Subject: Unattended rheology cell

Our formulation lab loses two technicians a day to preparing pastes and loading rheometers. We need an enclosed robotic cell that doses, mixes, loads, trims, measures and then cleans its measuring tools unattended. We'd take two cells a year.

Each cell has two of our standard air-bearing rheometers: 47 kg each, on four feet at 300 x 200 mm. Their powered clamps take a 10 mm stem above and a 32 mm foot, 60 mm long, below. One must measure while the other is loaded. Samples run from 15 to 70 °C. We use 50 mm plates and 27 mm bobs, 27 x 66 mm vials, 48 x 70 mm mixing pots and 32 mm syringes with a 42 mm collar. One loading should hold at least 100 vials and 30 syringes. Leave 5 kg of handling capacity at the tool for later work.

The bay is 4.2 x 1.9 m with 1 m aisles all round. The cell may be 2.5 m high, where our extraction drop ends, and 2,000 kg. Everything comes in through a doorway 1.8 m wide and 2.1 m high; there is a hoist with 5 m under the hook. Supply is 400 V three-phase, 16 A, with 7.8 kW for the cell, plus 6 bar air and Ethernet. The cleaning liquid is not flammable.

People must see the work but never reach it: ISO 13849, PL d. They must be able to hand in a mixing pot without ending a measurement.

A robot we own became scrap when its maker dropped it. The handling machinery must stay repairable for 15 years from drawings and catalogue parts.

We aim at €600,000 a cell without the rheometers, and won't pay for tooling that two cells a year can't carry. You have the usual special-machine shop, with machining, fabrication, printing and assembly, and outside founders, moulders, forgers, gear cutters, finishers, glass and electronics suppliers.

---

**What decides the layout**

The hard cases are a 2.1 m doorway, stations spread over more than 2.5 m, 5 kg at full reach, and a rheometer that measures while robots accelerate beside it.

**Getting it through the door**

1. *Four frame sections.* A full-height module is 2,255 mm high and won't pass the doorway upright, and I don't want to tip a glazed frame. I make two modules end to end and split each at 955 mm into a base and a glazed hood. Each section is 1,600 mm wide.
2. *Sawn 6063 profiles on a 40 mm grid.* M8 screws go into the cores, with corner brackets. A welded frame would need machining after welding; profiles need only a saw and a drill jig.
3. *Paired doors.* One leaf across a 1,760 mm opening would fill the aisle. Pairs swing out 877 mm at most. They are 8 mm toughened glass, so the work stays visible.

**One arm for both ends**

4. *An arm on a track.* The first syringe rack and the rheometer axes lie 2,575 mm apart. A fixed arm of 908 mm reach spans 1,816 mm. An overhead bridge would have about 190 mm between a raised rheometer (1,980 mm) and the ceiling. The track gives 2,000 mm of travel.
5. *The track lies under the deck.* The shoulder is then at 1,006 mm, and the arm stretched straight up ends at about 2,129 mm, below the ceiling ribs at 2,153 mm. On the deck it would stand 425 mm higher and strike the ceiling. A drip tray catches what falls into the well.
6. *We build the robots.* A bought arm costs less design work, but brings back the customer's problem. Ours use catalogue motors, strain wave reducers, bearings and belts between pieces we hold drawings for.
7. *Two small SCARAs dose.* If the arm pipetted, it couldn't load a rheometer meanwhile.

**Joint loads**

A 750 W motor at 3,000 rpm gives 2.39 N m; through 120:1, less a quarter, J2 has 215 N m. Arm masses are estimates.

| Axis | Needs | Rated |
|---|---|---|
| Track | about 85 kg at 5 m/s²: 425 N | 700 N |
| J1 | about 14.5 kg m² at 9 rad/s²: 131 N m | 135 N m |
| J2 | about 204 N m at full reach | 215 N m |
| J3 | about 68 N m, 5 kg load | 90 N m |
| J4, J5 | 5 kg x 9.81 x 0.195 m = 9.6, with gripper and wrist about 12 N m | 18, 16 N m |
| J6 | 5 kg, 100 mm off axis: 4.9 N m | 6 N m |
| SCARA J1 | about 0.8 kg m² at 25 rad/s²: 20 N m | 23 N m |
| SCARA lift | pipettor and quill, about 1 kg: 10 N | 110 N |

SCARA J2 (11.5 N m) and J4 (0.8 N m) carry no weight: J2 accelerates the second arm with all that is on it, J4 the quill and pipettor. The six-axis arm's J4 bearing takes 187 N m of tilt against an estimated 108 N m at J3's peak. The rails, 200 mm apart, turn J2's 204 N m into about 1 kN each.

J2 and the SCARAs' J1 motors reach 6,000 rpm (300°/s is 50 rpm, x 120), too fast for grease in reducers of sizes 32 and 25. Those three run in sealed oil rooms.

8. *Sand-cast A356 arm links.* The upper arm would need a billet of about 59 kg (594 x 188 x 196 mm), and its closed rooms are out of a cutter's reach. Die-casting tools can't be paid back by two cells a year. Castings have 1.5° draft; seats and joint faces are milled.

**Measuring beside moving robots**

9. *Separate plinths.* Each rheometer stands on 60 mm of granite, on four rubber mounts over a welded steel stand that passes through the deck without touching it.
10. *Loose lower plates and cups.* Washing a fixed plate in place would idle the rheometer and wet it. Ours have the 32 mm foot, so the arm swaps them. The lower 54 mm of a cup's bore lies inside the heated seat.
11. *A split hood holds the temperature.* Two printed halves with Peltier modules close round the sample and swing 40° open.
12. *A geared ring trims.* An arm-held blade would tie up the arm and could touch the plates. Here the edge runs 0.2 mm from their rims. The ring's 1.5 N m gives 60 N at 25.2 mm.

**Paste, lids and washing**

13. *Filler and press.* The filler's 500 N on a 44.8 mm follower is 3.2 bar; the press's 400 N on a 29.6 mm piston is 5.8 bar. A gusset ties the filler's gantry against its thrust.
14. *Decapper.* Its cone carries an estimated 3 N m; the pot clamp holds an estimated 4.9 N m.
15. *Washer.* A disc brush does faces, a tube brush bores. A bath and hot-air wells follow.

**Handing in a pot**

16. *A powered drawer with its own rear wall.* An open hatch would lead a hand to the arm. With the drawer right out, its steel wall shuts the way to the hatch and an inductive switch sees it. The arm stands only while the drawer travels, at 75 N at most; measurements go on.

**Leads and hoses**

The track's chain bends at 157 mm; its limit is 150. The arm's 7.5 and 5 mm looms pass J1 in a 14 mm bore. J6 has a slip ring. SCARA leads go overhead in conduit. Bearing air stays on during a stop.

**Making, for two cells a year**

- Profiles: sawn square, drilled and tapped in jigs; one length serves several places.
- Decks, panels, motor plates, fingers: laser-cut aluminium; locks' plates and retainers stainless; plinth plates and drawer wall mild steel. Narrow holes are drilled afterwards.
- Trays, bands, ribs, splash guard: folded 5052, inside radius 1.5 times the thickness.
- Hubs, adapters, trunnions, rack posts, cups, lower plates: turned 6061. Measuring plates and bobs: turned 316. Input shafts: C45 with ground seats.
- Trim gears: turned and hobbed, aluminium ring and brass pinion.
- Robot covers, sample and reader hoods, combs, filler jaw: sintered PA12, which needs no mould.
- Vial racks, wash pot, nests, filler stand: acetal, milled, turned or cut.
- Plinth legs: steel tube, welded; the plates' holes vent them.
- Bought: rheometers, mixer, shaker, bath, pipettors, grippers, slides, glass, guard locks, controllers, cabinet, pump.

**Assembly and service**

1. Bolt the two bases together on their feet and floors.
2. Fit track, cabinet, mixer pull-out and supplies.
3. Lay the decks, with the drawer hung under the first.
4. Build robots on the bench from the base outward; fill the oiled joints, J2 before its cover goes on.
5. Lower in robots, plinths (through the deck's wells), rheometers and stations.
6. Hoist the hoods over; their tops pass at about 3.6 m, which leaves about 1.4 m for slings under the hook.
7. Fit the cup jacket, whose rim overhangs the sill. Hang panels, glass and screen; wire, and prove the stop circuit.

The mixer pulls out 400 mm. Encoder batteries change from outside the robot bases.

**Check against the brief**

- Size: met, about 3,795 x 1,693 x 2,260 mm over handles and the mains gland, where 4,200 x 1,900 x 2,500 is allowed.
- Doorway: met, 1,600 mm wide for 1,800; the hood is the tallest section at about 1.3 m, for 2.1 m.
- Aisles: met, an open door takes 877 of the 1,000 mm.
- Mass: 1,750 kg is an estimate; to be weighed.
- Supply: to be tested. The cell is rated at 7.8 kW, but the robot controllers, circulators, mixer, bath and air heater alone could draw 8.2 kVA if all peaked together. So the cell's program must hold down the SCARAs' speeds and accelerations until each draws 0.5 kVA at most, a cap that isn't in the model yet; the arm keeps its controller's 2 kVA. With each kVA counted as a full kW, that makes 3.0 for the robots, 1.2 for the circulators, 0.5 for the mixer, 0.24 for the bath, 0.3 for the air heater and about 1.6 for the 24 V supplies (1.44 kW out, at an assumed 90%): 6.84 kW. It leaves 0.96 kW for the two rheometers, whose draw is still to be measured. The cap may slow the dosing; by how much has to be worked out. The 6 bar air and Ethernet have inlets beside the mains; the air's draw is still to be added up.
- Loading: met, 168 vial places for 100 and 80 syringe places, half of the latter kept for used ones, so 40 for 30.
- 5 kg at the tool: designed for 6 kg, to be tested; J2 has only 5% in hand on estimated masses. These must be worked out from the finished links before release; above 215 N m, J2 needs a larger motor.
- 15 to 70 °C: to be tested.
- One measures while the other loads: to be tested. The plinths share floor bearers with the frame, so only mounts and stone isolate them. What they let through from the robots has to be calculated first; if it is too much, the plinths need feet of their own.
- Handing in pots: the drawer's interlock lets measurements run on; to be tested with the stop circuit.
- Seen but not reached, PL d: clear glass shows the work; guard locks, a rated safety controller and two-channel circuits are meant to keep people out; each safety function's level is still to be calculated, and validation to be done.
- Unattended preparation, measuring and cleaning: to be tested as a whole.
- 15 years' repair: met for the links and joint pieces, which have drawings; motors, reducers, controllers and grippers depend on their makers' catalogues. That stays open until each has a second source that fits, or a stock of spares agreed with the buyer.
- Price: not costed; quotes and shop hours must be totalled against the €600,000. Shared profiles, sand castings and printed covers serve it.

Weak spots: with J3 fully folded, a rolling forearm clears the upper arm by an estimated 1.7 mm at worst casting tolerance, and only the controller sets that limit; J3 must get a fixed stop, which the model lacks. Stems, and the longer feet of plates and cups, enter an open clamp with 0.02 mm of radial play, so loading relies on their 1 mm chamfer and the fingers' rubber sleeves; the arm's errors of place and tilt must be set against both, then tested.

design.py (build123d, millimetres) builds the pieces and their assembly, and ends with product, the parts list, where each made piece names the folder of its shop programs. Its other words: bodies: what moves as one, the first standing still; joins: how the copies of a body hold; joints: a tree, each at 0 in the pose drawn; stops: copies that meet at the end of a range; couples: gears, screws, belts and cables; springs: their two ends; cables: drawn only; order: each copy with the way it comes from, and how far; show: about six seconds of the product at work; yearly: how many are made in a year; spec: the ratings, loads, sizes and flows of such a product; drives: what moves each axis; tools: tool points with their payload. Part 1 of 8:

FILE: design.py
"""Twin rheometer cell: a glazed two-module enclosure with a six-axis arm on a track, two SCARA robots, two rheometers and their stations."""

import functools
import math
from collections import defaultdict, namedtuple

from build123d import *


EAST, WEST, NORTH, SOUTH, UP, DOWN = (1, 0, 0), (-1, 0, 0), (0, 1, 0), (0, -1, 0), (0, 0, 1), (0, 0, -1)

# ---------------------------------------------------------------- sizes: frame and enclosure

GRID, POST = 40, 80                                # profile grid; the rounded corner post
OPENING, WIDTH = 1760, 1600
JOINT_X = POST + OPENING + GRID                    # where the two modules meet
LENGTH = JOINT_X + OPENING + 2 * GRID
UNDERSIDE, FLOOR, BAY_TOP, SEAM, SILL, HEAD, BAND, CROWN, ROOF = 85, 165, 915, 955, 995, 1975, 2055, 2175, 2255
INSIDE = WIDTH - 2 * GRID
END_RAIL = WIDTH - POST - GRID
CORE_BORE, WEB, WALL, SLOT, SLOT_ROOM, LIP = 6.8, 11, 2.5, 8, 16, 4      # profile section
BEHIND_SLOT = GRID - LIP - SLOT                                           # what a screw finds behind a slot's floor
BRACKET, BRACKET_WIDTH, BRACKET_LEG, BRACKET_HOLE = 50, 28, 6, 34
SILL_BRACKET, SILL_BRACKET_HOLES = 40, (30, 20)                           # at the hood corner post's foot: into the sill, and into a web of the post
FOOT_PLATE, FOOT_PLATE_T, CORNER_PLATE, FOOT_D = 90, 15, 160, 80
FLOOR_T, DECK_T, PANEL_T, PANEL_GAP, BAND_T, BAND_FLANGE, CEILING_T = 3, 20, 3, 1, 2, 34, 2
FLOOR_TOP, DECK = FLOOR + FLOOR_T, SEAM + DECK_T
ROOF_BEARERS = ((180, 960, 1780), (1980, 2870, 3535))
DRAWER_BAY, CABINET_W, LOW_DOORS, END_PANEL, END_DOORS = 395, 760, 1160, 155, 1025
CABINET_X = POST + DRAWER_BAY + GRID
PULL_X = CABINET_X + CABINET_W + GRID
PULL_BAY = JOINT_X - GRID - PULL_X
MIXER_GAUGE, LOCK_BEARER_Y = 488, 510                                     # between the pull-out's side plates; the bearer under its lock
MIXER_BEARERS = tuple(PULL_X + (PULL_BAY + way * MIXER_GAUGE) / 2 for way in (-1, 1))
FLOOR_BEARERS = ((180, 620, 1200, *MIXER_BEARERS), (1980, 2400, 2820, 3160, 3480))
DECK_LEGS = ((620, MIXER_BEARERS[1]), (1980, 2820, 3480))
SERVICE_X = JOINT_X + 2 * GRID + LOW_DOORS
SERVICE_BAY = LENGTH - GRID - SERVICE_X
DRAWER_RAIL, SERVICE_RAIL = 628, 465               # undersides of the two short rails
END_DOORS_Y = POST + END_PANEL + GRID
FAR_PANEL = WIDTH - 2 * GRID - END_DOORS_Y - END_DOORS
MULLION_Y = WIDTH / 2
BLOCK_HOLE, BLOCK_FRONT = 10, PANEL_T + 0.5        # panel block: screw from the jamb, face behind the frame's
GLASS_T, GLASS_Y, PANE_Y, HEEL_GAP, DOOR_GAP = 8, 7, 25, 8, 4
HINGE_PIN, HINGE_LEAF, HINGE_HIGH, HINGE_TAB, HINGE_SCREWS, HINGE_NOTCH, DOOR_SWING = (14, GLASS_Y), 100, 48, 76, 62, 30, 131
HANDLE_PITCH, HANDLE_OUT, HANDLE_FROM_EDGE, LOCK_FROM_EDGE, LOCK_DROP, LOCK_FACE = 140, 50, 42, 102, 42, 46
GLASS_HOLE, NOTCH_R, GLASS_BUSH_FLANGE = 10, 8, (18, 2)                   # holes and inside corners are no smaller than the glass is thick, EN 12150
LOCK_PLATE, LOCK_PLATE_Y, LOCK_SCREWS_Y = (60, 96, 6), 16, 21
Door = namedtuple("Door", "bottom top hinges handle")
UPPER_DOOR, LOWER_DOOR = Door(SILL, HEAD, (1143, 1828), 1244), Door(FLOOR, BAY_TOP, (325, 770), 665)
PANE_CLAMPS, CLAMP_LEAF = (1131, 1818), 72
SCREEN, SCREEN_Z, SCREEN_T, SCREEN_BEZEL, SCREEN_BRACKET_T, VESA = (628, 360), 1500, 20, 7, 5, 100
EDGE_BAR, EDGE_BAR_SCREWS = (35, SCREEN_T, SCREEN[1]), 200                # the pitch of the tapped holes in its back
LIGHT, LIGHT_T, LIGHT_Y, LIGHTS = (540, 490), 10, 830, ((490, 1420), (2415, 3310))
BUTTON_PLATE, BUTTON_PLATE_T, BUTTON_HOLE = 76, 3, 22.3
BUTTON_Z = BAY_TOP - PANEL_GAP - BUTTON_PLATE / 2
RECESS_DEPTH = 120
TRACK_Y, SLOT_WIDTH, SLOT_X = 780, 400, (420, 2800)                       # the arm's well in the deck
RHEO_X, RHEO_Y, PLINTH = 3320, (270, 1155), (380, 240)                    # middles of the plinths
DUCT_AT, DUCT_D, WASHER_AT = (3615, 115), 100, (2730, 150)
DRAWER_HATCH, MIXER_HATCH, WASTE_HATCH = (277, 335, 310, 370, 20), (PULL_X + PULL_BAY / 2 + 80, 405, 170), (220, 690, 140)
CAMERA_Z, CAMERA_PLATE, CAMERA_BALL, CAMERA_TILT = (1330, 1356), (44, 144), (104, 50), 20   # the ball's diameter, and its middle above the foot
CAMERA_WINDOW = (54, 12)
BUSH_D, GROMMET_D, LOOM_Y, LOOM_Z = 20, 50, (130, WIDTH - 130), CROWN + GRID   # cable ways
FAN_HOLE, PANEL_FANS = 124, ((-150, 230), (150, 230))                     # in the rear panels

# ---------------------------------------------------------------- sizes: servo motors and reducers

Motor = namedtuple("Motor", "watts frame flange pilot pcd screw stack brake encoder shaft shaft_out hollow grams")
M750 = Motor(750, 80, 104, 70, 90, 6, 60, 24, 16, 25, 30, 19, 3500)
M400 = Motor(400, 60, 79, 50, 70, 5, 68, 26, 20, 14, 26, 0, 1800)
M200 = Motor(200, 60, 79, 50, 70, 5, 42, 26, 20, 14, 26, 0, 1300)
M100 = Motor(100, 40, 53, 30, 46, 4, 46, 18, 12, 14, 20, 11, 650)
M50 = Motor(50, 40, 53, 30, 46, 4, 30, 18, 12, 14, 20, 11, 480)
FRAMES = {80: ("750 W", M750), 60: ("200 or 400 W", M400), 40: ("50 or 100 W", M100)}   # the motors of one frame differ in their stacks, and share brake and encoder
Reducer = namedtuple("Reducer", "size outer body flange length pcd screw count start out out_pcd out_screw out_count recess bore shaft adapter grams")
R32 = Reducer(32, 138, 113, 12, 44, 125, 6, 6, 30, 84, 62, 8, 6, 40, 27, 25, 10, 3200)
R25 = Reducer(25, 107, 86, 10, 42, 96, 5, 6, 30, 64, 46, 6, 6, 30, 16, 14, 10, 1500)
R20 = Reducer(20, 90, 74, 7, 25, 82, 4, 8, 22.5, 64, 48, 5, 6, 30, 15, 14, 8, 810)   # its bearing takes 187 N m of tilt; the forearm and payload ask 57 at rest, 108 at J3's peak
R17 = Reducer(17, 72, 56, 7, 25, 64, 4, 4, 45, 44, 31.5, 5, 4, 20, 15, 14, 8, 450)   # its output is a tool flange, ISO 9409-1-31.5-4-M5
PILOT, RECESS_DEEP, SEAT_PLAY, PRESS, BEARING_FIT = 2.5, 3, 0.05, 0.02, 0.01
SEALED = {R32: (M750.shaft, 35, 104), R25: (M200.shaft, 24, 80)}          # adapters that close a gear room: the shaft, its seal's outside, and the bore of the O-ring under the reducer
SEAL_AT, SEAL_WIDE, CORD, CORD_GROOVE = 3, 6, 2, (2.7, 1.5)               # the seal lies behind the motor's pilot; the O-ring's cord, and its groove's width and depth
HUB_RING, ARM_RING = (32, CORD), (22, 4)                                  # O-rings in the recess of J2's and of a SCARA's J1 output: bore, cord
SHAFT_PRESS, JOURNAL_FIT, SLIP = 0.02, 0.006, 0.02                        # ground shafts: in a wave generator, in a bearing (k5), in a pulley
Bearing = namedtuple("Bearing", "number bore outer width")
B6812, B6808, B6805, B6901, B688 = Bearing(6812, 60, 78, 10), Bearing(6808, 40, 52, 7), Bearing(6805, 25, 37, 7), Bearing(6901, 12, 24, 6), Bearing(688, 8, 16, 5)
BELT_T, BELT_WIDE, PULLEY_WIDE, BELT_PITCH, TAKE_UP = 1.5, 9, 12, 3, 3    # each belt is tightened by sliding its motor in slots
PULLEY_COLLAR, RETAINER_T, KEY_LONG = 4, 1.5, 10
J1_TUBE, WRIST_TUBE, GLUE_GAP = (16, 1, 180), (9, 0.5, 127), 0.1          # wire tubes: diameter, wall, length; their seats are so much wider
SLIP_RING, MASTER_PIN = (12.4, 20), 4
TOOTH = BELT_PITCH / math.pi                                              # pitch diameter for each tooth

# ---------------------------------------------------------------- sizes: the six-axis arm and its track

SHOULDER_HEIGHT, UPPER_ARM, ELBOW_OFFSET, FOREARM, WRIST = 400, 435, 50, 470, 85
ARM_X, YAW, LEAN, ELBOW_BEND, WRIST_BEND, TOOL_TURN, FINGERS_OPEN = 1495, -8, 22, 98, 104, -135, 10
DRAFT, STOCK = 1.5, 1.5
BASE_FOOT, BASE_BOLTS, BASE_FOOT_T, BASE_TOP, J1_SEAT, BASE_REAR = 245, 205, 20, 210, 160, -170
TURNTABLE_D, TURNTABLE_T, SHOULDER_BOLTS = 226, 16, (180, 56)
TURNTABLE_Z = J1_SEAT + R32.adapter + R32.length
SHOULDER_FOOT = TURNTABLE_Z + TURNTABLE_T - SHOULDER_HEIGHT
SHOULDER_HALF, ELBOW_HALF, ARM_HALF, FOREARM_HALF, WRIST_HALF, FORK_PLAY = 74, 66, 98, 60, 48, 3
J2_SEAT = ARM_HALF - R32.adapter - R32.length
J3_SEAT, J5_SEAT = ELBOW_HALF - R25.length, WRIST_HALF - R17.length
J3_MOTOR, J5_MOTOR = (305, 37), (-150, 0)
FOLD_RELIEF, FOLD_HALF, FOLD_FILLET = ((350, -64, 60), (130, -119, 60)), 73, 5   # between the upper arm's cheeks, from fork to fork: room for the forearm to roll with J3 folded
ELBOW_FRONT, J4_SEAT, WRIST_FRONT = 105, 85, 67
J4_OUT = J4_SEAT + R20.adapter + R20.length
J6_SEAT = WRIST - R17.adapter - R17.length
FOREARM_REAR, FOREARM_HUB = ELBOW_FRONT + FORK_PLAY - FOREARM, (84, 42)
FOREARM_SCREWS, FOREARM_DOWEL, FOREARM_SIDE, HOSE_PORT = (-336, -319), (8, 24), 52.5, (-130, -50.7)
HUB_T, J2_HUB, J3_HUB, J5_HUB = 6, (166, 154, 142), (86, 76, 64), (64, 55, 44)     # flange, bolt circle, spigot
J3_RETAINER, J5_RETAINER = (42, 34, 3, 30), (32, 24, 2, 0)                # outside, bolt circle, screws, the first one's angle
TRUNNION, SMALL_TRUNNION = (76, 62, 46), (52, 41, 29)
J3_PULLEYS, J5_PULLEYS = (40 * TOOTH, 48 * TOOTH), (26 * TOOTH, 36 * TOOTH)         # motor, reducer
COVER_WALL, COVER_BOSS, COVER_FLOOR = 3, 12, 4
J2_COVER_SCREWS, J3_COVER_SCREWS = ((90, -40), (90, 40), (218, 0)), ((51, 0), (-20, -49), (-20, 49), (-105, -43), (-105, 43), (-180, 0))
FOREARM_TAPER_X = -230                                                     # where the forearm starts to narrow
FOREARM_COVER_SCREWS = ((-52, -32), (-52, 32), (-128, -35), (-128, 35), (-205, -35), (-205, 35))
HATCH_X, HATCH, HATCH_SCREWS, ELBOW_CAP_T, ELBOW_CAP_HALF = -280, (120, 76, 1.5), (100, 58), 2.5, 63   # the lids over the loom's plugs, on the forearm's top and the elbow's back
SPOOL, GRIPPER_PLATE_T, GRIPPER, JAW_TRAVEL, FINGER_T, FINGER_PIN = 35, 8, (108, 48, 30), 25, 10, (6, 50)
GRIPPER_PLATE_WIDE, TOOL_CAMERA = 76, (22, 40, 50)
TRACK_GAUGE, TRACK_X, TRACK_TOP, TRAVEL = 200, (390, 2900), 550, (600, 2600)
GUIDE_HIGH, CARRIAGE_T, CARRIAGE_X, CARRIAGE_WIDE, PINION_D, GEARBOX_AT, GEARBOX_HIGH = 36, 20, (-180, 270), 260, 60, (205, -28), 90
TRACK_LEGS, RACK_SECTION, PINION_DROP = (620, 1200, MIXER_BEARERS[1], 2400, 2820), (21.5, 24), 87
DRIP_TRAY = (TRACK_X[1] - TRACK_X[0] + 36, SLOT_WIDTH + 6, 2, {EAST: 14, WEST: 14, NORTH: 25, SOUTH: 25})
CHAIN, CHAIN_Y, CHAIN_END, CHAIN_LINK, CHAIN_SPARE, CHAIN_SCREWS = (60, 35), 165, -110, 60, 50, 34   # energy chain; its moving end on the carriage
CHAIN_POST = 178
CHAIN_R = GRID + (GUIDE_HIGH + CARRIAGE_T + CHAIN_POST) / 2
PLUG_PLATE, PLUG_PLATE_T, PLUG_WINDOW, PLUG_Z, BOARD, BOARD_HOLES = 100, 6, 84, 80, (44, 22), 36

# ---------------------------------------------------------------- sizes: the two SCARA robots

SCARAS = (("rear", (2480, 1156), 130, 3, 37), ("front", (2285, 420), 235, -15, 118))   # name, place, heading, J1, J2
SCARA_FIRST, SCARA_SECOND, SCARA_STAND, STAND_PLATE_T, STAND_POST = 225, 175, 175, 12, 25
SCARA_TOP, SCARA_SEAT, SCARA_REAR, SCARA_FOOT_T, SCARA_BOLTS = 172, 150, -138, 12, (150, 150, -38)
FIRST_ARM_Z, SECOND_ARM_Z, LINK_T = 180, 226, 42
SCARA_J1_OUT = SCARA_SEAT + R25.adapter + R25.length
SCARA_J2_OUT = FIRST_ARM_Z + LINK_T - 2
SCARA_J2_SEAT = SCARA_J2_OUT + R17.length + R17.adapter
QUILL_D, QUILL_LEAD, QUILL_Z, QUILL_TRAVEL, COLLAR = 16, 16, (150, 500), (-140, 40), (30, 10)
NUT_D, NUT_FLANGE, NUT_PCD, NUT_INNER, NUT_LONG = 48, 64, 56, 28, 28
MOTOR_DECK, MOTOR_DECK_T, QUILL_MOTORS, DECK_POSTS = 44, 6, ((78, 23), (78, -23)), ((46, -34), (46, 34), (135, -39), (135, 39))
LIFT_PULLEY, TURN_PULLEYS = J3_PULLEYS[0], (22 * TOOTH, 60 * TOOTH)
SCARA_COVER_SCREWS = ((-24, -42), (-24, 42), (205, -26), (205, 26))
CONDUIT_D, CONDUIT_X, GLAND_WALL, PIPETTOR_LEAD_X = 28, -106, 10, 70

# ---------------------------------------------------------------- sizes: rheometers, stations and racks

RHEO_AXIS_X, PLINTH_TOP, STONE_T, MOUNT_HIGH, PLINTH_PLATE_T, PLINTH_TUBE = 3190, 1150, 60, 30, 10, (50, 4)   # mostly under the deck
PLINTH_LEG = PLINTH_TOP - STONE_T - MOUNT_HIGH - FLOOR_TOP - 2 * PLINTH_PLATE_T
RHEO_BASE_TOP, RHEO_TOP, RHEO_HEAD, COUPLING_Z, LOWER_PLATE_Z, LIFT, LIFT_SCREW_X, LIFT_LEAD = 85, 700, (497, 680), 410, 170, (-230, 10), 260, 2
RHEO_REAR, RHEO_CHIN, RHEO_NECK, RELEASE_HIGH = 380, 450, (56, 225, 657), 140   # the head steps down to its neck, which ends beside the column
PLATE_D, BOB_D, GEOMETRY_LONG, STEM_D, STEM_LONG = 50, 27, 100, 10, 20
PLATES_MEET = LOWER_PLATE_Z + GEOMETRY_LONG - COUPLING_Z                  # the lift finds its zero gap here by the normal force; the 90 mm beyond take a bob down into its cup
SEAT_Z, SEAT_FOOT, SPIGOT, NECK_D, RIM_D = 132, 64, (32, 60), 48, 76      # the seat's top and bottom; the foot, neck and rim of a lower plate or a cup
Collet = namedtuple("Collet", "d long wall cone jaws")
SPINDLE_COLLET, SEAT_COLLET = Collet(STEM_D, STEM_LONG + 1, 1.5, 12, 4), Collet(SPIGOT[0], SPIGOT[1] + 1, 2, 16, 6)
COLLET_ANGLE, COLLET_BITE = 8, 0.02                                       # half the cone's angle; the jaws close so much further than what they grip
GUTTER, HEAD_SLIDE = (10, 5), (497, 577)                                  # the gutter's width and depth
HOOD_SKIRT, HOOD_CAP, HOOD_HOLE, HOOD_WALL = (82, 130), (96, 184, 202), 30, 2   # the sample hood: its skirt's diameter and lip; its cap's diameter, underside and top
HOOD_SWING, HOOD_NOTCH, COLUMN_X = 40, 32, 170
HOOD_ARM, HOOD_SERVO, HORN, HORN_PCD = (16, 12), (28.5, 46.5, 34), (20.5, 2.5), 11   # the arm's section; the servo's case, and its horn's diameter and height
HOOD_PIVOT, SERVO_SCREWS = (COLUMN_X - HOOD_SERVO[0] / 2, 15), (18, 33, 22)          # the servos lie on the column's face; their screws' pitch, middle and height
SERVO_RELIEF = 3                                                          # the column's tapped holes are opened so deep for the screws' plain shanks
PELTIER, PELTIER_AT = (20, 38, 30), (0, 28)                               # the Peltier module's side, its flange's length and its screws' pitch; its place in each half
PELTIER_PORTS, HOOD_HOSE = (12, 8), 4                                     # the pitch and height of its coolant ports, and their hose
COLLAR_Z, SHANK_D = 89, QUILL_D                                           # the collar that a geometry hangs by
TRIM_Z, TRIM_MODULE, TRIM_TEETH, TRIM_WIDE, TRIM_POSTS = 100, 2, (90, 20), 10, ((16, -30), (16, 30))
TRIM_HUB, TRIM_PLATE_T, BLADE_SET, BLADE_SCREWS = 16, 8, 2, (59, 69)      # the blade is set by a feeler in its slots
HOLDER_X, HOLDER_T, CARRIER, CARRIER_Z, MAGNET_D = 42, 12, (28, 42, 20), 140, 8   # the blade's carrier: width, height and length, and its underside
CARRIER_PINS, CARRIER_PIN_Z, BLADE_OUT = 18, 155, 35                      # the pitch and height of its guide pins; so far out, the blade is clear of the holder
TRIM_CENTRES = TRIM_MODULE * sum(TRIM_TEETH) / 2
SLIDE_LONG, SLIDE_T, SLIDE_HIGH, SLIDE_TRAVEL, HANGER, HANGER_T = 475, 19, 45, 400, 175, 10
DRAWER_TRAY, DRAWER_Z, DRAWER_SLIDE_Z, DRAWER_PINION = (317, 540, 2, {EAST: 70, WEST: 70, SOUTH: 70, NORTH: 70}), 780, 812, 30
SWITCH, SWITCH_GAP, SWITCH_SET = (40, 26, 12), 2, 3                       # the drawer's switch is sure of the steel wall to 3.2 mm, and is set in slots
DRAWER_WALL, MASK_WINDOW, DRAWER_LOCK_X = (313, 351, 836, SEAM - 2), (348, 762, 860), 350   # the rear wall's widths and heights; the mask's window: width, sill and head
MIXER_TRAY, MIXER_Z, MIXER_SLIDE_Z = (MIXER_GAUGE - 2 * SLIDE_T - HANGER_T, 520, 3, {EAST: 70, WEST: 70, NORTH: 70}), FLOOR_TOP + LOCK_DROP + BRACKET_HOLE, 290
PULL_SCREWS, PULL_POST, MIXER = (374, (280, 810)), 584, (380, 440, 620)
GUSSET_LONG, GUSSET_T, GUSSET_SCREWS = 440, 10, (350, 570, 780)           # between each post and the tray's side; its screws' heights on the post
LEAD_CHAIN, LEAD_CHAIN_R, LEAD_CHAIN_X, LEAD_CHAIN_Z = (18, 15), 40, 11, 322   # the buttons' energy chain: its section and radius; its middle from a gusset, and its lower run's height
LEAD_CHAIN_END, LEAD_LINK, LEAD_SPARE = 370, 30, 20                       # its moving end with the pull-out shut
CABINET_SWING, SPACER_LONG, FOOT_SEAT = 104, TRIM_Z + 20 - RHEO_BASE_TOP, 4
CABINET, CABINET_Z, CABINET_DOOR_T, CABINET_SHEET, LOUVRE, LOUVRE_Z, LATCH_X, LATCH_Z = (CABINET_W, 740, 300), 170, 20, 1.5, 148, (312, 778), 566, (268, 819)
RECESS = (SERVICE_BAY - 2, SERVICE_RAIL - FLOOR - 6, 2, {EAST: RECESS_DEPTH, WEST: RECESS_DEPTH, NORTH: RECESS_DEPTH, SOUTH: RECESS_DEPTH})
RACK_X, RACK_Y, RACK_SIZE, RACK_BASE_T, RACK_POST, RACK_TOP_T, RACK_POSTS = (615, 830, 1045, 1260), 370, (205, 370), 20, (12, CHAIN_POST), 6, (185, 330)
SYRINGES, SYRINGE_PITCH, SYRINGE_D, SYRINGE_LONG, RACK_FOOT_T = (4, 5), (45, 60), 32, 170, 20
SYRINGE_COLLAR, PISTON_TOP, RACK_WINDOW, RACK_PEG = (42, 8), 126, (150, 280), 10.6   # two screw heads in the window's corners place the rack
VIAL_TRAY, VIAL_TRAY_AT, TRAY_SLOT = (836, 322, 2, {EAST: 36, WEST: 36, NORTH: 36, SOUTH: 36}), (540, 1151), (130, 14, 21, 5)   # the handle slots: length, height, their middle above the floor, and their corners
VIAL_RACK, VIALS, VIAL_PITCH, VIAL, POT, POT_WALL = (260, 312, 46), (7, 8), (36, 40), (27, 66), (48, 70), 1.5   # the gripper's fingers go down between the rows, in the wider pitch
VIAL_RACK_PLAY, PEG_HEAD = 0.5, 10                                        # the racks fill the tray's floor across, and lie between its two screw heads along it
HATCH_FRAME, HATCH_OUTER_Y, HATCH_BLOCK = (145, 137), 592, (40, 95)       # the raised frame round the drawer's hatch: where its front bar starts; its outermost bar; the block
READER_AT, READER, READER_EAR, READER_LID, READER_TAPER = (1545, 205), (200, 100, 222), (30, 20, 4), 64, 7
DRYER_AT, SHAKER_AT, BATH_AT, BATH, JACKET_AT, DRYER_VALVES_AT = (1750, 136), (1470, 470), (2350, 160), (500, 150), (3128, 86), (1935, 205)
DRYER, DRYER_WELLS, DRYER_GALLERY = (140, 92, 145), ((-49, BOB_D + 5, 60), (13, RIM_D + 4, 60)), (-6, 62)   # each well's place, diameter and depth; the air gallery's side and height
GUARD, GUARD_AT, GUARD_LEAN, GUARD_POST_Y, GUARD_TIES = (130, 410, 2, {EAST: 56, WEST: 56}), (3305, 57), 3, 96, (435, 540)   # where the hoses are tied to its post, above the deck
NEST_AT, NEST_BAR, NEST_PITCH, HOLDERS = (3050, 390), (30, 10), 42, 5     # two combs of five holders for the geometries; the bar under the holders
HOLDER, HOLDER_SEAT = (62, 38, 10), (42, 3)                               # a holder's reach, width and thickness; its seat's place and depth
GANTRY_X, GANTRY_Y, GANTRY_Z, GANTRY_LEGS = 3300, (340, 1080), 1930, (756, 640, 506)   # the leg, the prop and the hanger
GANTRY_ARM = GANTRY_Z - GRID - (GANTRY_LEGS[0] - GANTRY_LEGS[2])
GANTRY_PLATE_T, SLANT, SLANT_ANGLE = 8, (150, 22), 48
FILLER_Z, FILLER, FILLER_SCREWS, FILLER_TRAVEL, FILLER_AXIS = 1490, (56, 60, 180), (20, 110), (-120, 0), (42, 0)   # the slide's foot and body, and its screws' heights; the syringe's axis from the slide's back and middle, under its rods
FILLER_END_T, FILLER_JAWS, FILLER_STAND_D, FILLER_SEAT = 12, (20, 10, 12), 54, 12   # the end plate; the jaw's roof, gap and fork; the pot's stand and its seat
FILLER_SPARE, FILLER_VENT, FILLER_JAW_SCREWS = 85, (6, 3), (13, 40)       # the second fork, beside the first; the vent groove; the screws' place and pitch
DECAPPER_AT, DECAPPER_HIGH, STATION_PLATE_T, STATION_REACH, FLOAT, CHUCK_HIGH = (3160, 840), 274, 12, 80, 10, 30
CLAMP_TURN = -90                                    # the pot clamp opens toward the arm
PRESS_AT, PRESS_HIGH, PRESS_TRAVEL, PRESS_LEAD, PRESS_SCREW_X, PLUNGER_X, RAM_T = (2890, 1130), 560, (-145, 0), 4, 50, 94, 20
DOSING_AT, DOSING_NEST, DOSING_SPOTS, TIP_RACK = ((2205, 1200), (2035, 340)), (290, 230, 20), (-114, -37, 66), (127.76, 85.48, 90)   # cup, vial and tips under each SCARA
DOSING_ROW, USED_TIPS, DOSING_POT = 60, (56, 115), (-95, 80)              # that row from the nest's middle; the rack for used tips and the pot, from that row
REGRIP_AT, REGRIP_POSTS, SHELF_Z = (1600, 1100), ((22, -20), (22, 20)), 79
RAM_Z = PRESS_HIGH - 60
PRESS_BLOCK, BLOCK_SCREWS, RAM_PLATE, RAM_FRONT, RAM_SCREWS = (56, 34, 24), 26, (58, 40, 8), 75, 40   # a size 15 block, with four M4 at 26 x 26; the plate on it; the ram's shoulder and its screws' pitch
FORK_Z = RAM_Z + RAM_T / 2 - 28 + PRESS_TRAVEL[0] - RAM_T


# ---------------------------------------------------------------- materials and finishes

EXTRUSION, PLATE, SHEET, CASTING = "aluminium 6063-T6", "aluminium 6061-T6", "aluminium 5052-H32", "aluminium A356"
STAINLESS, MILD_STEEL, ACETAL, NYLON = "stainless steel 316", "mild steel S235", "acetal (POM)", "PA12"
ANODISED, PANEL_GREY, BAND_GREY, WHITE = "anodised aluminium", "#c6c9d0 paint", "#aeb2ba paint", "#e9e9ec paint"
BLACK, STEEL = "black plastic", "steel"
AIR, COOLANT, SOLVENT, EARTH = "#7fb9e6 plastic", "#e4e4e4 plastic", "#f1f1f3 plastic", "#8fb82a plastic"

# ---------------------------------------------------------------- screws

PITCH = {3: 0.5, 4: 0.7, 5: 0.8, 6: 1.0, 8: 1.25, 16: 2.0}
TAP_DRILL = {3: 2.5, 4: 3.3, 5: 4.2, 6: 5.0, 8: 6.8, 16: 14.0}
CLEARANCE = {3: 3.4, 4: 4.5, 5: 5.5, 6: 6.6, 8: 9.0}
COARSE = {3: 3.8, 5: 6.6, 6: 7.0}                   # for screws that lie far apart
COUNTERBORE = {3: 6.5, 4: 8.0, 5: 10.0, 6: 11.0, 8: 15.0}
CAP_HEAD = {3: 5.5, 4: 7.0, 5: 8.5, 6: 10.0, 8: 13.0}
BUTTON_HEAD = {3: 5.7, 4: 7.6, 5: 9.5, 6: 10.5, 8: 14.0}
HEX_KEY = {3: 2.5, 4: 3, 5: 4, 6: 5, 8: 6}
NUT = {3: (5.5, 2.4), 4: (7, 3.2), 5: (8, 4.7)}
SUNK_HEAD = 2.24
CAP, BUTTON, SUNK = "Cap screw", "Button screw", "Countersunk screw"
STANDARD = {CAP: "ISO4762", BUTTON: "ISO7380", SUNK: "ISO10642"}

# ---------------------------------------------------------------- the parts list, and how copies are placed and fastened

CUT = Mode.SUBTRACT
FLIP = Rot(180, 0, 0)

# A hole in its piece's coordinates. tap: the thread's size, tapped so deep; sink: a countersink's diameter; bore: a counterbore's diameter and depth, above "at".
Bore = namedtuple("Bore", "at along d depth tap tapped sink bore through", defaults=(0, 0, 0, None, True))
PIECES, SHAPES, PLACES, HOLES, PLACE_OF = {}, {}, defaultdict(list), defaultdict(list), {}
BODIES, JOINS, JOINTS, STOPS, COUPLES, DRIVES, TOOLS, SPRINGS, CABLES, ORDER = defaultdict(list), [], [], [], [], [], [], [], [], []


def xyz(v):
    return tuple(round(c, 4) + 0.0 for c in Vector(v))


def moved(at, point):
    return xyz((at * Pos(*point)).position)


def turned_by(at, way):
    return xyz(Vector(way).transform(Matrix(at.wrapped.Transformation()), is_direction=True))


def facing(origin, z, x=None):
    """The place at origin whose z axis points along z."""
    return Location(Plane(origin=origin, z_dir=z, x_dir=x or (NORTH if abs(Vector(z).normalized().X) > 0.9 else Vector(z).cross(Vector(EAST)).cross(Vector(z)))))


def circle_of(d, count, z=0, start=45):
    return [(d / 2 * math.cos(a), d / 2 * math.sin(a), z) for a in (math.radians(start + 360 * k / count) for k in range(count))]


def corners(dx, dy, z=0, x=0, y=0):
    return [(x + i * dx / 2, y + j * dy / 2, z) for i in (-1, 1) for j in (-1, 1)]


def row(count, pitch, middle=0):
    return [middle + pitch * (k - (count - 1) / 2) for k in range(count)]


def hole_tool(hole, pointed):
    """What a hole takes away, from its mouth inward; pointed: with the drill's point, if it is blind."""
    r, end = hole.d / 2, hole.depth + 0.5 * hole.through
    if hole.tap:
        wall = [(hole.tap / 2, 0), (hole.tap / 2, hole.tapped), (r, hole.tapped), (r, end)] if hole.depth > hole.tapped else [(hole.tap / 2, 0), (hole.tap / 2, end)]
    elif hole.sink:
        wall = [(hole.sink / 2, 0), (r, hole.sink / 2 - r), (r, end)]
    elif hole.bore:
        wall = [(hole.bore[0] / 2, -hole.bore[1]), (hole.bore[0] / 2, 0), (r, 0), (r, end)]
    else:
        wall = [(r, 0), (r, end)]
    return facing(hole.at, hole.along) * Solid.revolve(lathe_section([(0, wall[0][1]), *wall, (0, end + 0.6 * r * (pointed and not hole.through))]), 360, Axis.Z)


def listed(name, blank, **entry):
    """Enters a piece in the parts list. It is its blank with the holes of the screws that the assembly puts through it."""
    @functools.cache
    def piece():
        shape = blank()
        with BuildPart() as part:
            add(shape)
            if HOLES[name]:
                add([hole_tool(hole, entry.get("material") == EXTRUSION) for hole in HOLES[name]], mode=CUT)
        return part.part
    piece.blank, piece.title = blank, name
    PIECES[name], SHAPES[name] = entry, piece
    return piece


def made(material, finish, **more):
    return lambda f: listed(f.__name__[5:].replace("_", " ").capitalize(), f, folder=f.__name__[5:], material=material, finish=finish, **more)


def bought(what, finish, grams, material=STEEL, **more):
    return lambda f: listed(f.__name__[5:].replace("_", " ").capitalize(), f, bought=what, finish=finish, grams=grams, material=material, **more)


def copies(name):
    return [at * SHAPES[name]() for at in PLACES[name]]


def male(d, start, end):
    return {"male": True, "d": d, "pitch": PITCH[d], "from": start, "to": end}


class Mount:
    """A frame of reference on one body. Copies put on it join that body and the order of assembly."""

    def __init__(self, at=Location(), body="frame", steps=ORDER):
        self.at, self.body, self.steps = at, body, steps

    def on(self, at=Location(), body=None):
        return Mount(self.at * at, body or self.body, self.steps)

    def aside(self):
        """The same frame, with an order of its own: a group that is built on the bench."""
        return Mount(self.at, self.body, [])

    def point(self, point):
        return moved(self.at, point)

    def way(self, way):
        return turned_by(self.at, way)

    def place(self, name, at=Location()):
        PLACES[name].append(self.at * at)
        copy = f"{name}-{len(PLACES[name])}"
        PLACE_OF[copy] = self.at * at
        BODIES[self.body].append(copy)
        return copy

    def step(self, these, way=UP, travel=None):
        """way and travel: where they come from; a list in place of the way is a path of several moves."""
        route = {"path": [xyz(Vector(self.way(move)) * Vector(move).length) for move in way]} if isinstance(way, list) else {"from": self.way(way), "travel": travel} if travel else {}
        self.steps.append({"put": list(these), **route})
        return these

    def put(self, name, at=Location(), way=UP, travel=None):
        return self.step([self.place(name, at)], way, travel)[0]

    def put_all(self, name, points, way=UP, travel=None):
        return self.step([self.place(name, Pos(*point)) for point in points], way, travel)

    def bring(self, group, name, way=UP, travel=None):
        self.steps.append({"group": name, "steps": group.steps})
        self.step(["@" + name], way, travel)

    def drill(self, copy, point, along, *sizes, **more):
        back = PLACE_OF[copy].inverse() * self.at
        hole = Bore(tuple(round(c, 3) + 0.0 for c in moved(back, point)), turned_by(back, along), *sizes, **more)
        known = HOLES[copy.rpartition("-")[0]]
        mouths = (Vector(hole.at), Vector(hole.at) + Vector(hole.along) * hole.depth * (hole.through and not hole.sink))
        same = [other for other in known if other.d == hole.d and abs(Vector(other.along).dot(Vector(hole.along))) > 0.99 and min((Vector(other.at) - m).length for m in mouths) < 0.02]
        if not same:
            known.append(hole)
        elif hole.tapped > same[0].tapped:
            known[known.index(same[0])] = hole

    def tap(self, copy, point, along, d, engaged, wall=None):
        """A tapped hole for so much thread; through a wall of that thickness, or blind."""
        tapped = math.ceil(engaged + 1.5 * PITCH[d])
        if PIECES[copy.rpartition("-")[0]].get("material") == EXTRUSION and (wall == HALF or wall != BEHIND_SLOT and 16 < tapped < 21):  # the tap runs out into the profile's bore
            self.drill(copy, point, along, TAP_DRILL[d], max(tapped, 21) + 5, d, max(tapped, 21), through=False)
        elif wall:
            self.drill(copy, point, along, TAP_DRILL[d], wall, d, wall if wall < tapped + 2 * PITCH[d] else tapped)
        else:
            self.drill(copy, point, along, TAP_DRILL[d], math.ceil(tapped + 2 * PITCH[d]), d, tapped, through=False)

    def screws(self, kind, d, length, points, along, grips, into=None, wall=None, sunk=0, room=0, then=None, fit=CLEARANCE):
        """Screws with their heads at points, through grips (copy, thickness) and into a tapped hole, or into nuts. sunk: the counterbore's depth; room: how far off they start, then: a move aside."""
        name, along, heads, nuts = f"{kind} M{d}x{length}", Vector(along), [], []
        if name not in PIECES:
            listed(name, functools.partial(make_screw, kind, d, length), bought=f"{STANDARD[kind]} M{d}x{length}")
        for point in points:
            depth = 0
            for copy, thickness in grips:
                head = {} if depth else {"sink": round(SUNK_HEAD * d, 2)} if kind == SUNK else {"bore": (COUNTERBORE[d], sunk)} if sunk else {}
                if copy:
                    self.drill(copy, Vector(point) + along * depth, along, fit[d], thickness, **head)
                depth += thickness
            heads.append(self.place(name, facing(point, -along)))
            if into:
                self.tap(into, Vector(point) + along * depth, along, d, length - depth, wall)
            else:
                if f"Nut M{d}" not in PIECES:
                    listed(f"Nut M{d}", functools.partial(make_nut, d), bought=f"ISO4032 M{d}")
                nuts.append(self.place(f"Nut M{d}", facing(Vector(point) + along * depth, along)))
        self.step(heads, [-along * room, then] if then else -along, room or length + sunk + 2)
        if nuts:
            self.step(nuts, along, room or length - depth + 2)
        return heads

    def joint(self, name, kind, point, axis, span=None, **more):
        """A joint on this body. Gives the same frame on the body that it moves, which has the joint's name."""
        JOINTS.append({"name": name, "type": kind, "on": self.body, "moves": name, "at": self.point(point), "axis": self.way(axis), **({"range": list(span)} if span else {}), **more})
        return self.on(body=name)

    def pin(self, point, way):
        """A point of a cable's way."""
        return [self.body, self.point(point), self.way(way)]


def cable(d, *pins, finish="black rubber"):
    CABLES.append({"d": d, "finish": finish, "through": list(pins)})


def stops(joint, span, low, high):
    STOPS.extend({"joint": joint, "at": at, "between": list(pair)} for at, pair in zip(span, (low, high)))


# ---------------------------------------------------------------- features that many pieces share

def block(x0, x1, y0, y1, z0, z1, r=0, mode=Mode.ADD):
    """A box between these planes, its upright edges rounded to r."""
    box = Solid.make_box(x1 - x0, y1 - y0, z1 - z0, Plane(origin=(x0, y0, z0)))
    add(box.fillet(r, box.edges().filter_by(Axis.Z)) if r else box, mode=mode)


def pad(dx, dy, z0, z1, r=0, x=0, y=0, mode=Mode.ADD):
    block(x - dx / 2, x + dx / 2, y - dy / 2, y + dy / 2, z0, z1, r, mode)


def disc(d, z0, z1, x=0, y=0, mode=Mode.ADD):
    add(Solid.make_cylinder(d / 2, z1 - z0, Plane(origin=(x, y, z0))), mode=mode)


def rod(d, start, along, length, mode=Mode.ADD):
    add(Solid.make_cylinder(d / 2, length, Plane(origin=start, z_dir=along)), mode=mode)


def hexagon(across, z0, z1):
    add(Solid.extrude(Face(Wire.make_polygon(circle_of(across / math.cos(math.pi / 6), 6, z0, 0))), (0, 0, z1 - z0)))


def lathe_section(profile):
    return Face(Wire.make_polygon([(r, 0, z) for r, z in profile]))


def revolved(profile):
    """A round piece from its half section: (radius, z)."""
    with BuildPart() as part:
        revolve(lathe_section(profile), Axis.Z)
    return part.part


def ring(outer, inner, z0, z1):
    return revolved([(inner / 2, z0), (outer / 2, z0), (outer / 2, z1), (inner / 2, z1)])


def cut_slots(spots, wide, long, thickness):
    """Slots along x through a plate, whose ends' centres are so far apart."""
    for x, y in spots:
        ends = [(x + i * long / 2, y + j * wide / 2, 0) for i, j in ((-1, -1), (1, -1), (1, 1), (-1, 1))]
        edges = [Edge.make_line(*ends[:2]), Edge.make_tangent_arc(ends[1], EAST, ends[2]), Edge.make_line(*ends[2:]), Edge.make_tangent_arc(ends[3], WEST, ends[0])]
        add(Solid.extrude(Face(Wire(edges)), (0, 0, thickness)), mode=CUT)


def sunk_screw_head(at, out, d):
    """One of a bought unit's own screws: a head with its socket, flush in its counterbore."""
    rim = Solid.revolve(lathe_section([(d / 2 - 0.6, -1), (d / 2, -1), (d / 2, 0), (d / 2 - 0.6, 0)]), 360, Axis.Z)
    socket = Solid.extrude(Face(Wire.make_polygon(circle_of(d / 2, 6))), (0, 0, -2))
    add([facing(at, out) * rim, facing(at, out) * socket], mode=CUT)


def flat(width, height, thickness, windows=(), holes=(), r=0):
    """A cut plate about its middle. windows: (x, y, dx, dy, corner radius); holes: (x, y, d)."""
    with BuildPart() as part:
        with BuildSketch():
            RectangleRounded(width, height, r) if r else Rectangle(width, height)
            for x, y, dx, dy, corner in windows:
                with Locations((x, y)):
                    RectangleRounded(dx, dy, corner, mode=CUT)
            for x, y, d in holes:
                with Locations((x, y)):
                    Circle(d / 2, mode=CUT)
        extrude(amount=thickness)
    return part.part


def fold_lines(width, depth, t, flanges):
    """The flat bottom of a tray (x0, x1, y0, y1), bent at an inside radius of 1.5 t; and for each flange its way, where its bend starts, and its ends."""
    lost = 2.5 * t
    x0, x1 = -width / 2 + lost * (WEST in flanges), width / 2 - lost * (EAST in flanges)
    y0, y1 = -depth / 2 + lost * (SOUTH in flanges), depth / 2 - lost * (NORTH in flanges)
    ends_x = (x0 + t * (WEST in flanges), x1 - t * (EAST in flanges))
    ends_y = (y0 + t * (SOUTH in flanges), y1 - t * (NORTH in flanges))
    edges = {EAST: (x1, ends_y), WEST: (x0, ends_y), NORTH: (y1, ends_x), SOUTH: (y0, ends_x)}
    return (x0, x1, y0, y1), [(way, *edges[way]) for way in flanges]


def folded(width, depth, t, flanges):
    """A sheet on z = 0, width x depth outside, with flanges {side: outside height} bent up."""
    bottom, lines = fold_lines(width, depth, t, flanges)
    with BuildPart() as part:
        block(*bottom, 0, t)
        for way, edge, (a, b) in lines:
            start = (edge, b if way == EAST else a, 0) if way[0] else (a if way == NORTH else b, edge, 0)
            with BuildSketch(Plane(origin=start, x_dir=way, z_dir=Vector(way).cross(Vector(UP)))):
                with BuildLine():
                    RadiusArc((0, 0), (2.5 * t, 2.5 * t), -2.5 * t)
                    Polyline((2.5 * t, 2.5 * t), (2.5 * t, flanges[way]), (1.5 * t, flanges[way]), (1.5 * t, 2.5 * t))
                    RadiusArc((1.5 * t, 2.5 * t), (0, t), 1.5 * t)
                    Line((0, t), (0, 0))
                make_face()
            extrude(amount=b - a)
    return part.part


def flat_bar(wide, high, long):
    """A length of flat bar along z."""
    with BuildPart() as part:
        with BuildSketch():
            Rectangle(wide, high)
        extrude(amount=long)
    return part.part


def flowing(levels, ruled=False):
    """A smooth body through outlines of circles, each at its height: (z, circles, inset)."""
    return Solid.make_loft([outline(circles, z, inset).outer_wire() for z, circles, inset in levels], ruled)

def make_screw(kind, d, length):
    r, tip = d / 2, min(0.12 * d, 0.6)
    if kind == CAP:
        top, head = d, [(r, 0), (CAP_HEAD[d] / 2, 0), (CAP_HEAD[d] / 2, 0.9 * d), (CAP_HEAD[d] / 2 - 0.1 * d, d)]
    elif kind == BUTTON:
        top, head = 0.55 * d, [(r, 0), (BUTTON_HEAD[d] / 2, 0), (BUTTON_HEAD[d] / 2, 0.08 * d), (0.38 * BUTTON_HEAD[d], 0.36 * d), (0.22 * BUTTON_HEAD[d], 0.55 * d)]
    else:
        top, head = 0, [(r, r - SUNK_HEAD * r), (SUNK_HEAD * r, 0)]
    with BuildPart() as part:
        revolve(lathe_section([(0, -length), (r - tip, -length), (r, tip - length), *head, (0, top)]), Axis.Z)
        with BuildSketch(Plane.XY.offset(top)):
            RegularPolygon(HEX_KEY[d] / 2 * (1 if kind == CAP else 0.8), 6, major_radius=False)
        extrude(amount=-0.35 * d, mode=CUT)
    return part.part


def make_nut(d):
    with BuildPart() as part:
        with BuildSketch():
            RegularPolygon(NUT[d][0] / 2, 6, major_radius=False)
            Circle(d / 2, mode=CUT)
        extrude(amount=NUT[d][1])
    return part.part


# ---------------------------------------------------------------- frame profiles
# A profile that serves in several places is drilled for all of them; its spare holes lie behind panels, decks and bands

Section = namedtuple("Section", "across deep slotted")
SQUARE, RAIL, SLOTTED_SQUARE, SLOTTED_RAIL, ROUND_POST = Section(1, 1, False), Section(2, 1, False), Section(1, 1, True), Section(2, 1, True), Section(2, 2, False)


def profile_section(section):
    """40 mm cells, each with a core for an M8 thread and webs to its faces. Slots look into the cell, along +y."""
    dx, dy = section.across * GRID, section.deep * GRID
    cores = [(x, y) for x in row(section.across, GRID) for y in row(section.deep, GRID)]
    with BuildSketch() as sketch:
        Rectangle(dx, dy)
        if section == ROUND_POST:
            fillet(sketch.vertices().sort_by(Axis((0, 0, 0), (1, 1, 0)))[0], GRID)
            cores = cores[1:]
        chamfer([v for v in sketch.vertices() if abs(v.X) > dx / 2 - 0.01 and abs(v.Y) > dy / 2 - 0.01], 0.6)
        with BuildSketch(mode=CUT):
            Rectangle(dx - 2 * WALL, dy - 2 * WALL)
            if section == ROUND_POST:
                with Locations((-GRID / 2, -GRID / 2)):
                    Rectangle(GRID, GRID, mode=CUT)
                Circle(GRID - WALL)
            with Locations(*cores):
                Rectangle(WEB, GRID, mode=CUT)
                Rectangle(GRID, WEB, mode=CUT)
                if section.slotted:
                    Rectangle(SLOT_ROOM + 2 * WALL, GRID / 2, align=(Align.CENTER, Align.MIN), mode=CUT)
        with Locations(*cores):
            Circle(CORE_BORE / 2, mode=CUT)
        if section.slotted:
            with Locations(*[(x, GRID / 2) for x, _ in cores]):
                Rectangle(SLOT, 2 * LIP, mode=CUT)
            with Locations(*[(x, GRID / 2 - LIP) for x, _ in cores]):
                Rectangle(SLOT_ROOM, SLOT, align=(Align.CENTER, Align.MAX), mode=CUT)
    return sketch.sketch


def profile(section, length):
    outline = profile_section(section)
    with BuildPart() as part:
        extrude(outline, amount=length)
    return part.part


@made(EXTRUSION, ANODISED)
def make_base_corner_post():
    return profile(ROUND_POST, SEAM - UNDERSIDE)


@made(EXTRUSION, ANODISED)
def make_base_end_post():
    return profile(SQUARE, SEAM - UNDERSIDE)


@made(EXTRUSION, ANODISED)
def make_base_middle_post():
    """In the right module it stands upside down, so that its tapped holes face its neighbour's countersunk ones."""
    return profile(SQUARE, SEAM - UNDERSIDE)


@made(EXTRUSION, ANODISED)
def make_bottom_rail():
    """Like the long and the left rail, it serves at the crown too."""
    return profile(RAIL, OPENING)


@made(EXTRUSION, ANODISED)
def make_long_rail():
    """At the rear of the left module it serves at the bottom, under the deck and at the crown."""
    return profile(RAIL, OPENING + GRID)


@made(EXTRUSION, ANODISED)
def make_left_rail():
    return profile(RAIL, END_RAIL)


@made(EXTRUSION, ANODISED)
def make_deck_rail():
    return profile(RAIL, OPENING)


@made(EXTRUSION, ANODISED)
def make_left_deck_rail():
    return profile(SQUARE, END_RAIL)


@made(EXTRUSION, ANODISED)
def make_right_deck_rail():
    return profile(SQUARE, INSIDE)


@made(EXTRUSION, ANODISED)
def make_floor_bearer():
    """It is also the rail across the right end, at the bottom and at the crown."""
    return profile(RAIL, INSIDE)


@made(EXTRUSION, ANODISED)
def make_lock_bearer():
    return profile(SQUARE, MIXER_GAUGE - GRID)


@made(EXTRUSION, ANODISED)
def make_cabinet_mullion():
    return profile(SQUARE, BAY_TOP - FLOOR)


@made(EXTRUSION, ANODISED)
def make_mullion():
    """One side is tapped for hinges, and both for panel blocks."""
    return profile(SQUARE, BAY_TOP - FLOOR)


@made(EXTRUSION, ANODISED)
def make_drawer_rail():
    return profile(SQUARE, DRAWER_BAY)


@made(EXTRUSION, ANODISED)
def make_service_rail():
    return profile(SQUARE, SERVICE_BAY)


@made(EXTRUSION, ANODISED)
def make_deck_leg():
    return profile(SQUARE, SEAM - FLOOR_TOP)


@made(EXTRUSION, ANODISED)
def make_hood_corner_post():
    return profile(ROUND_POST, ROOF - SEAM)


@made(EXTRUSION, ANODISED)
def make_hood_end_post():
    return profile(SQUARE, ROOF - SEAM)


@made(EXTRUSION, ANODISED)
def make_hood_middle_post():
    """Drilled for either hand; its spare holes face its neighbour."""
    return profile(SLOTTED_SQUARE, ROOF - SEAM)


@made(EXTRUSION, ANODISED)
def make_sill():
    return profile(SQUARE, OPENING)


@made(EXTRUSION, ANODISED)
def make_long_sill():
    return profile(SQUARE, OPENING + GRID)


@made(EXTRUSION, ANODISED)
def make_left_sill():
    return profile(SQUARE, END_RAIL)


@made(EXTRUSION, ANODISED)
def make_right_sill():
    return profile(SQUARE, INSIDE)


@made(EXTRUSION, ANODISED)
def make_head_rail():
    return profile(SLOTTED_RAIL, OPENING)


@made(EXTRUSION, ANODISED)
def make_long_head_rail():
    return profile(SLOTTED_RAIL, OPENING + GRID)


@made(EXTRUSION, ANODISED)
def make_left_head_rail():
    return profile(SLOTTED_RAIL, END_RAIL)


@made(EXTRUSION, ANODISED)
def make_right_head_rail():
    return profile(SLOTTED_RAIL, INSIDE)


@made(EXTRUSION, ANODISED)
def make_roof_bearer():
    return profile(RAIL, INSIDE)


@made(EXTRUSION, ANODISED)
def make_window_mullion():
    return profile(SLOTTED_SQUARE, HEAD - SILL)


def ribbed_angle(long):
    with BuildPart() as part:
        with BuildSketch(Plane.XY.offset(-BRACKET_WIDTH / 2)):
            Polygon((0, 0), (long, 0), (long, BRACKET_LEG), (BRACKET_LEG, long), (0, long), align=None)
        extrude(amount=BRACKET_WIDTH)
        block(BRACKET_LEG, long, BRACKET_LEG, long, 3 - BRACKET_WIDTH / 2, BRACKET_WIDTH / 2 - 3, mode=CUT)
    return part.part


@bought("die-cast corner bracket 50 x 50 x 28", ANODISED, 50, "aluminium")
def make_corner_bracket():
    return ribbed_angle(BRACKET)


@bought("die-cast corner bracket 40 x 40 x 28", ANODISED, 38, "aluminium")
def make_sill_bracket():
    return ribbed_angle(SILL_BRACKET)


@made(PLATE, ANODISED)
def make_corner_foot_plate():
    with BuildPart() as part:
        with BuildSketch() as sketch:
            Polygon((0, 0), (CORNER_PLATE, 0), (CORNER_PLATE, GRID), (GRID, CORNER_PLATE), (0, CORNER_PLATE), align=None)
            fillet(sketch.vertices().sort_by_distance((0, 0, 0))[0], GRID)
        extrude(amount=FOOT_PLATE_T)
    return part.part


@made(PLATE, ANODISED)
def make_foot_plate():
    return flat(FOOT_PLATE, FOOT_PLATE, FOOT_PLATE_T, r=2)


@bought("swivel levelling foot 80, M16 x 50, with lock nut", "stainless steel", 350, threads=[male(16, (0, 0, UNDERSIDE - 1), (0, 0, 36))])
def make_levelling_foot():
    with BuildPart() as part:
        revolve(lathe_section([(0, 0), (FOOT_D / 2 - 2, 0), (FOOT_D / 2, 3), (FOOT_D / 2, 10), (FOOT_D / 2 - 6, 16), (14, 25), (8, 25), (8, UNDERSIDE - 1), (0, UNDERSIDE - 1)]), Axis.Z)
        with BuildSketch(Plane.XY.offset(25)):
            RegularPolygon(11, 6, major_radius=False)
        extrude(amount=10)
        with BuildSketch(Plane.XY.offset(UNDERSIDE - FOOT_PLATE_T)):  # the lock nut is drawn in one with the stem
            RegularPolygon(12, 6, major_radius=False)
        extrude(amount=-8)
    return part.part


# ---------------------------------------------------------------- floors, decks, ceilings and roofs: x from the cell's left end

def level_sheet(x0, x1, y0, y1, thickness, windows=(), holes=(), notches=()):
    """A level plate drawn where it lies in the cell. windows: (x, y, dx, dy, r); holes: (x, y, d); notches: (x0, x1, y0, y1)."""
    with BuildPart() as part:
        with BuildSketch():
            with Locations((x0, y0)):
                Rectangle(x1 - x0, y1 - y0, align=Align.MIN)
            for x, y, dx, dy, corner in [*windows, *(((a + b) / 2, (c + d) / 2, b - a, d - c, 3) for a, b, c, d in notches)]:
                with Locations((x, y)):
                    RectangleRounded(dx, dy, corner, mode=CUT)
            for x, y, d in holes:
                with Locations((x, y)):
                    Circle(d / 2, mode=CUT)
        extrude(amount=thickness)
    return part.part


EDGE = GRID + 1
POST_NOTCH = (0, POST + 1, 0, POST + 1)
WELL = ((SLOT_X[0] + SLOT_X[1]) / 2, TRACK_Y, SLOT_X[1] - SLOT_X[0], SLOT_WIDTH, 60)
PLINTH_WELLS = [(RHEO_X, y, PLINTH[0] + 12, PLINTH[1] + 12, 4) for y in RHEO_Y]
DECK_GLANDS = [(x, y, GROMMET_D) for x, y in ((2560, 500), (2680, 1060), (3630, 420), (3630, 1010), (1500, 310), (1960, 130), (1930, 1470), (90, 740), (3200, 920), (2900, 150), (3325, 108), (3370, 700))]
LEFT_SPAN, RIGHT_SPAN = (EDGE, JOINT_X - 0.5), (JOINT_X + 0.5, LENGTH - EDGE)
FRONT_HALF, REAR_HALF = (EDGE, TRACK_Y - 0.5), (TRACK_Y + 0.5, WIDTH - EDGE)


@made(SHEET, ANODISED)
def make_left_floor():
    return level_sheet(*LEFT_SPAN, EDGE, WIDTH - EDGE, FLOOR_T, notches=[POST_NOTCH])


@made(SHEET, ANODISED)
def make_right_floor():
    return level_sheet(*RIGHT_SPAN, EDGE, WIDTH - EDGE, FLOOR_T)


@made(PLATE, ANODISED)
def make_front_left_deck():
    """Its corner is cut away for the post and the two brackets at the post's foot."""
    plate = level_sheet(*LEFT_SPAN, *FRONT_HALF, DECK_T, [WELL, DRAWER_HATCH], [MIXER_HATCH, WASTE_HATCH, *DECK_GLANDS])
    tip, heel = POST + SILL_BRACKET + 2, GRID + BRACKET_LEG + 2
    with BuildPart() as part:
        add(plate)
        with BuildSketch():
            Polygon((0, 0), (tip, 0), (tip, heel), (heel, tip), (0, tip), align=None)
        extrude(amount=DECK_T, mode=CUT)
    return part.part


@made(PLATE, ANODISED)
def make_rear_left_deck():
    return level_sheet(*LEFT_SPAN, *REAR_HALF, DECK_T, [WELL])


@made(PLATE, ANODISED)
def make_front_right_deck():
    return level_sheet(*RIGHT_SPAN, *FRONT_HALF, DECK_T, [WELL, PLINTH_WELLS[0]], [(*DUCT_AT, DUCT_D - 20), (*WASHER_AT, 24.2), *DECK_GLANDS])


@made(PLATE, ANODISED)
def make_rear_right_deck():
    return level_sheet(*RIGHT_SPAN, *REAR_HALF, DECK_T, [WELL, PLINTH_WELLS[1]], DECK_GLANDS)


LOCK_SLOTS = [(x, y, 180, 16, 7) for x in (POST + OPENING / 2, JOINT_X + GRID + OPENING / 2) for y in (110, WIDTH - 110)]
LIGHT_LEADS = [(x, LIGHT_Y, BUSH_D) for xs in LIGHTS for x in xs]
DOMES = ((2330, 1440), (2980, 1420))


@made(SHEET, PANEL_GREY)
def make_left_ceiling():
    return level_sheet(*LEFT_SPAN, EDGE, WIDTH - EDGE, CEILING_T, LOCK_SLOTS, LIGHT_LEADS, [POST_NOTCH])


@made(SHEET, PANEL_GREY)
def make_right_ceiling():
    return level_sheet(*RIGHT_SPAN, EDGE, WIDTH - EDGE, CEILING_T, LOCK_SLOTS, [*LIGHT_LEADS, (*DUCT_AT, DUCT_D + 4), (*DECK_GLANDS[6][:2], BUSH_D), *((*at, BUSH_D) for at in DOMES)])


@made(SHEET, PANEL_GREY)
def make_left_roof():
    return level_sheet(GRID / 2, JOINT_X - 1, GRID / 2, WIDTH - GRID / 2, CEILING_T)


@made(SHEET, PANEL_GREY)
def make_right_roof():
    return level_sheet(JOINT_X + 1, LENGTH - GRID / 2, GRID / 2, WIDTH - GRID / 2, CEILING_T, holes=[(*DUCT_AT, DUCT_D + 4)])


CEILING_RIB = (50, 1300, 2, {EAST: 20, WEST: 20})


@made(SHEET, PANEL_GREY)
def make_ceiling_rib():
    return folded(*CEILING_RIB)


@bought("LED panel 540 x 490, 24 V 30 W, with metal back", "white plastic", 1900, "aluminium")
def make_roof_light():
    with BuildPart() as part:
        pad(*LIGHT, -LIGHT_T, 0, 3)
        pad(LIGHT[0] - 16, LIGHT[1] - 16, -LIGHT_T, 1 - LIGHT_T, mode=CUT)
    return part.part


# ---------------------------------------------------------------- fascia bands and blanking panels

def band(length):
    return length - 1, CROWN - BAND - 0.5, BAND_T, {NORTH: BAND_FLANGE}


FRONT_BAND, LONG_BAND, LEFT_BAND, RIGHT_BAND = band(OPENING), band(OPENING + GRID), band(END_RAIL), band(INSIDE)
BAY = BAY_TOP - FLOOR
REAR_PANELS = (OPENING // 2, (OPENING - GRID) // 2)


@made(SHEET, BAND_GREY)
def make_band():
    return folded(*FRONT_BAND)


@made(SHEET, BAND_GREY)
def make_long_band():
    return folded(*LONG_BAND)


@made(SHEET, BAND_GREY)
def make_left_band():
    return folded(*LEFT_BAND)


@made(SHEET, BAND_GREY)
def make_right_band():
    return folded(*RIGHT_BAND)


def panel(width, height, holes=(), windows=()):
    """A panel for an opening of this size, seen from outside."""
    return flat(width - 2 * PANEL_GAP, height - 2 * PANEL_GAP, PANEL_T, windows, holes, 2)


def button_spot(width, height, side, nth=0):
    """The middle of a button plate in a top corner of a panel; side -1 is the left one."""
    return side * (width / 2 - PANEL_GAP - BUTTON_PLATE / 2 - nth * (BUTTON_PLATE + 1)), height / 2 - PANEL_GAP - BUTTON_PLATE / 2


BUTTON_WINDOW = 50
SERVICE_HIGH = BAY_TOP - SERVICE_RAIL - GRID


@made(SHEET, PANEL_GREY)
def make_lower_panel():
    return panel(DRAWER_BAY, DRAWER_RAIL - FLOOR)


@made(SHEET, PANEL_GREY)
def make_service_panel():
    return panel(SERVICE_BAY, SERVICE_HIGH, [(*button_spot(SERVICE_BAY, SERVICE_HIGH, -1), BUTTON_WINDOW)])


@made(SHEET, PANEL_GREY)
def make_button_panel():
    return panel(END_PANEL, BAY, [(*button_spot(END_PANEL, BAY, side), BUTTON_WINDOW) for side in (-1, 1)])


@made(SHEET, PANEL_GREY)
def make_far_panel():
    return panel(FAR_PANEL, BAY)
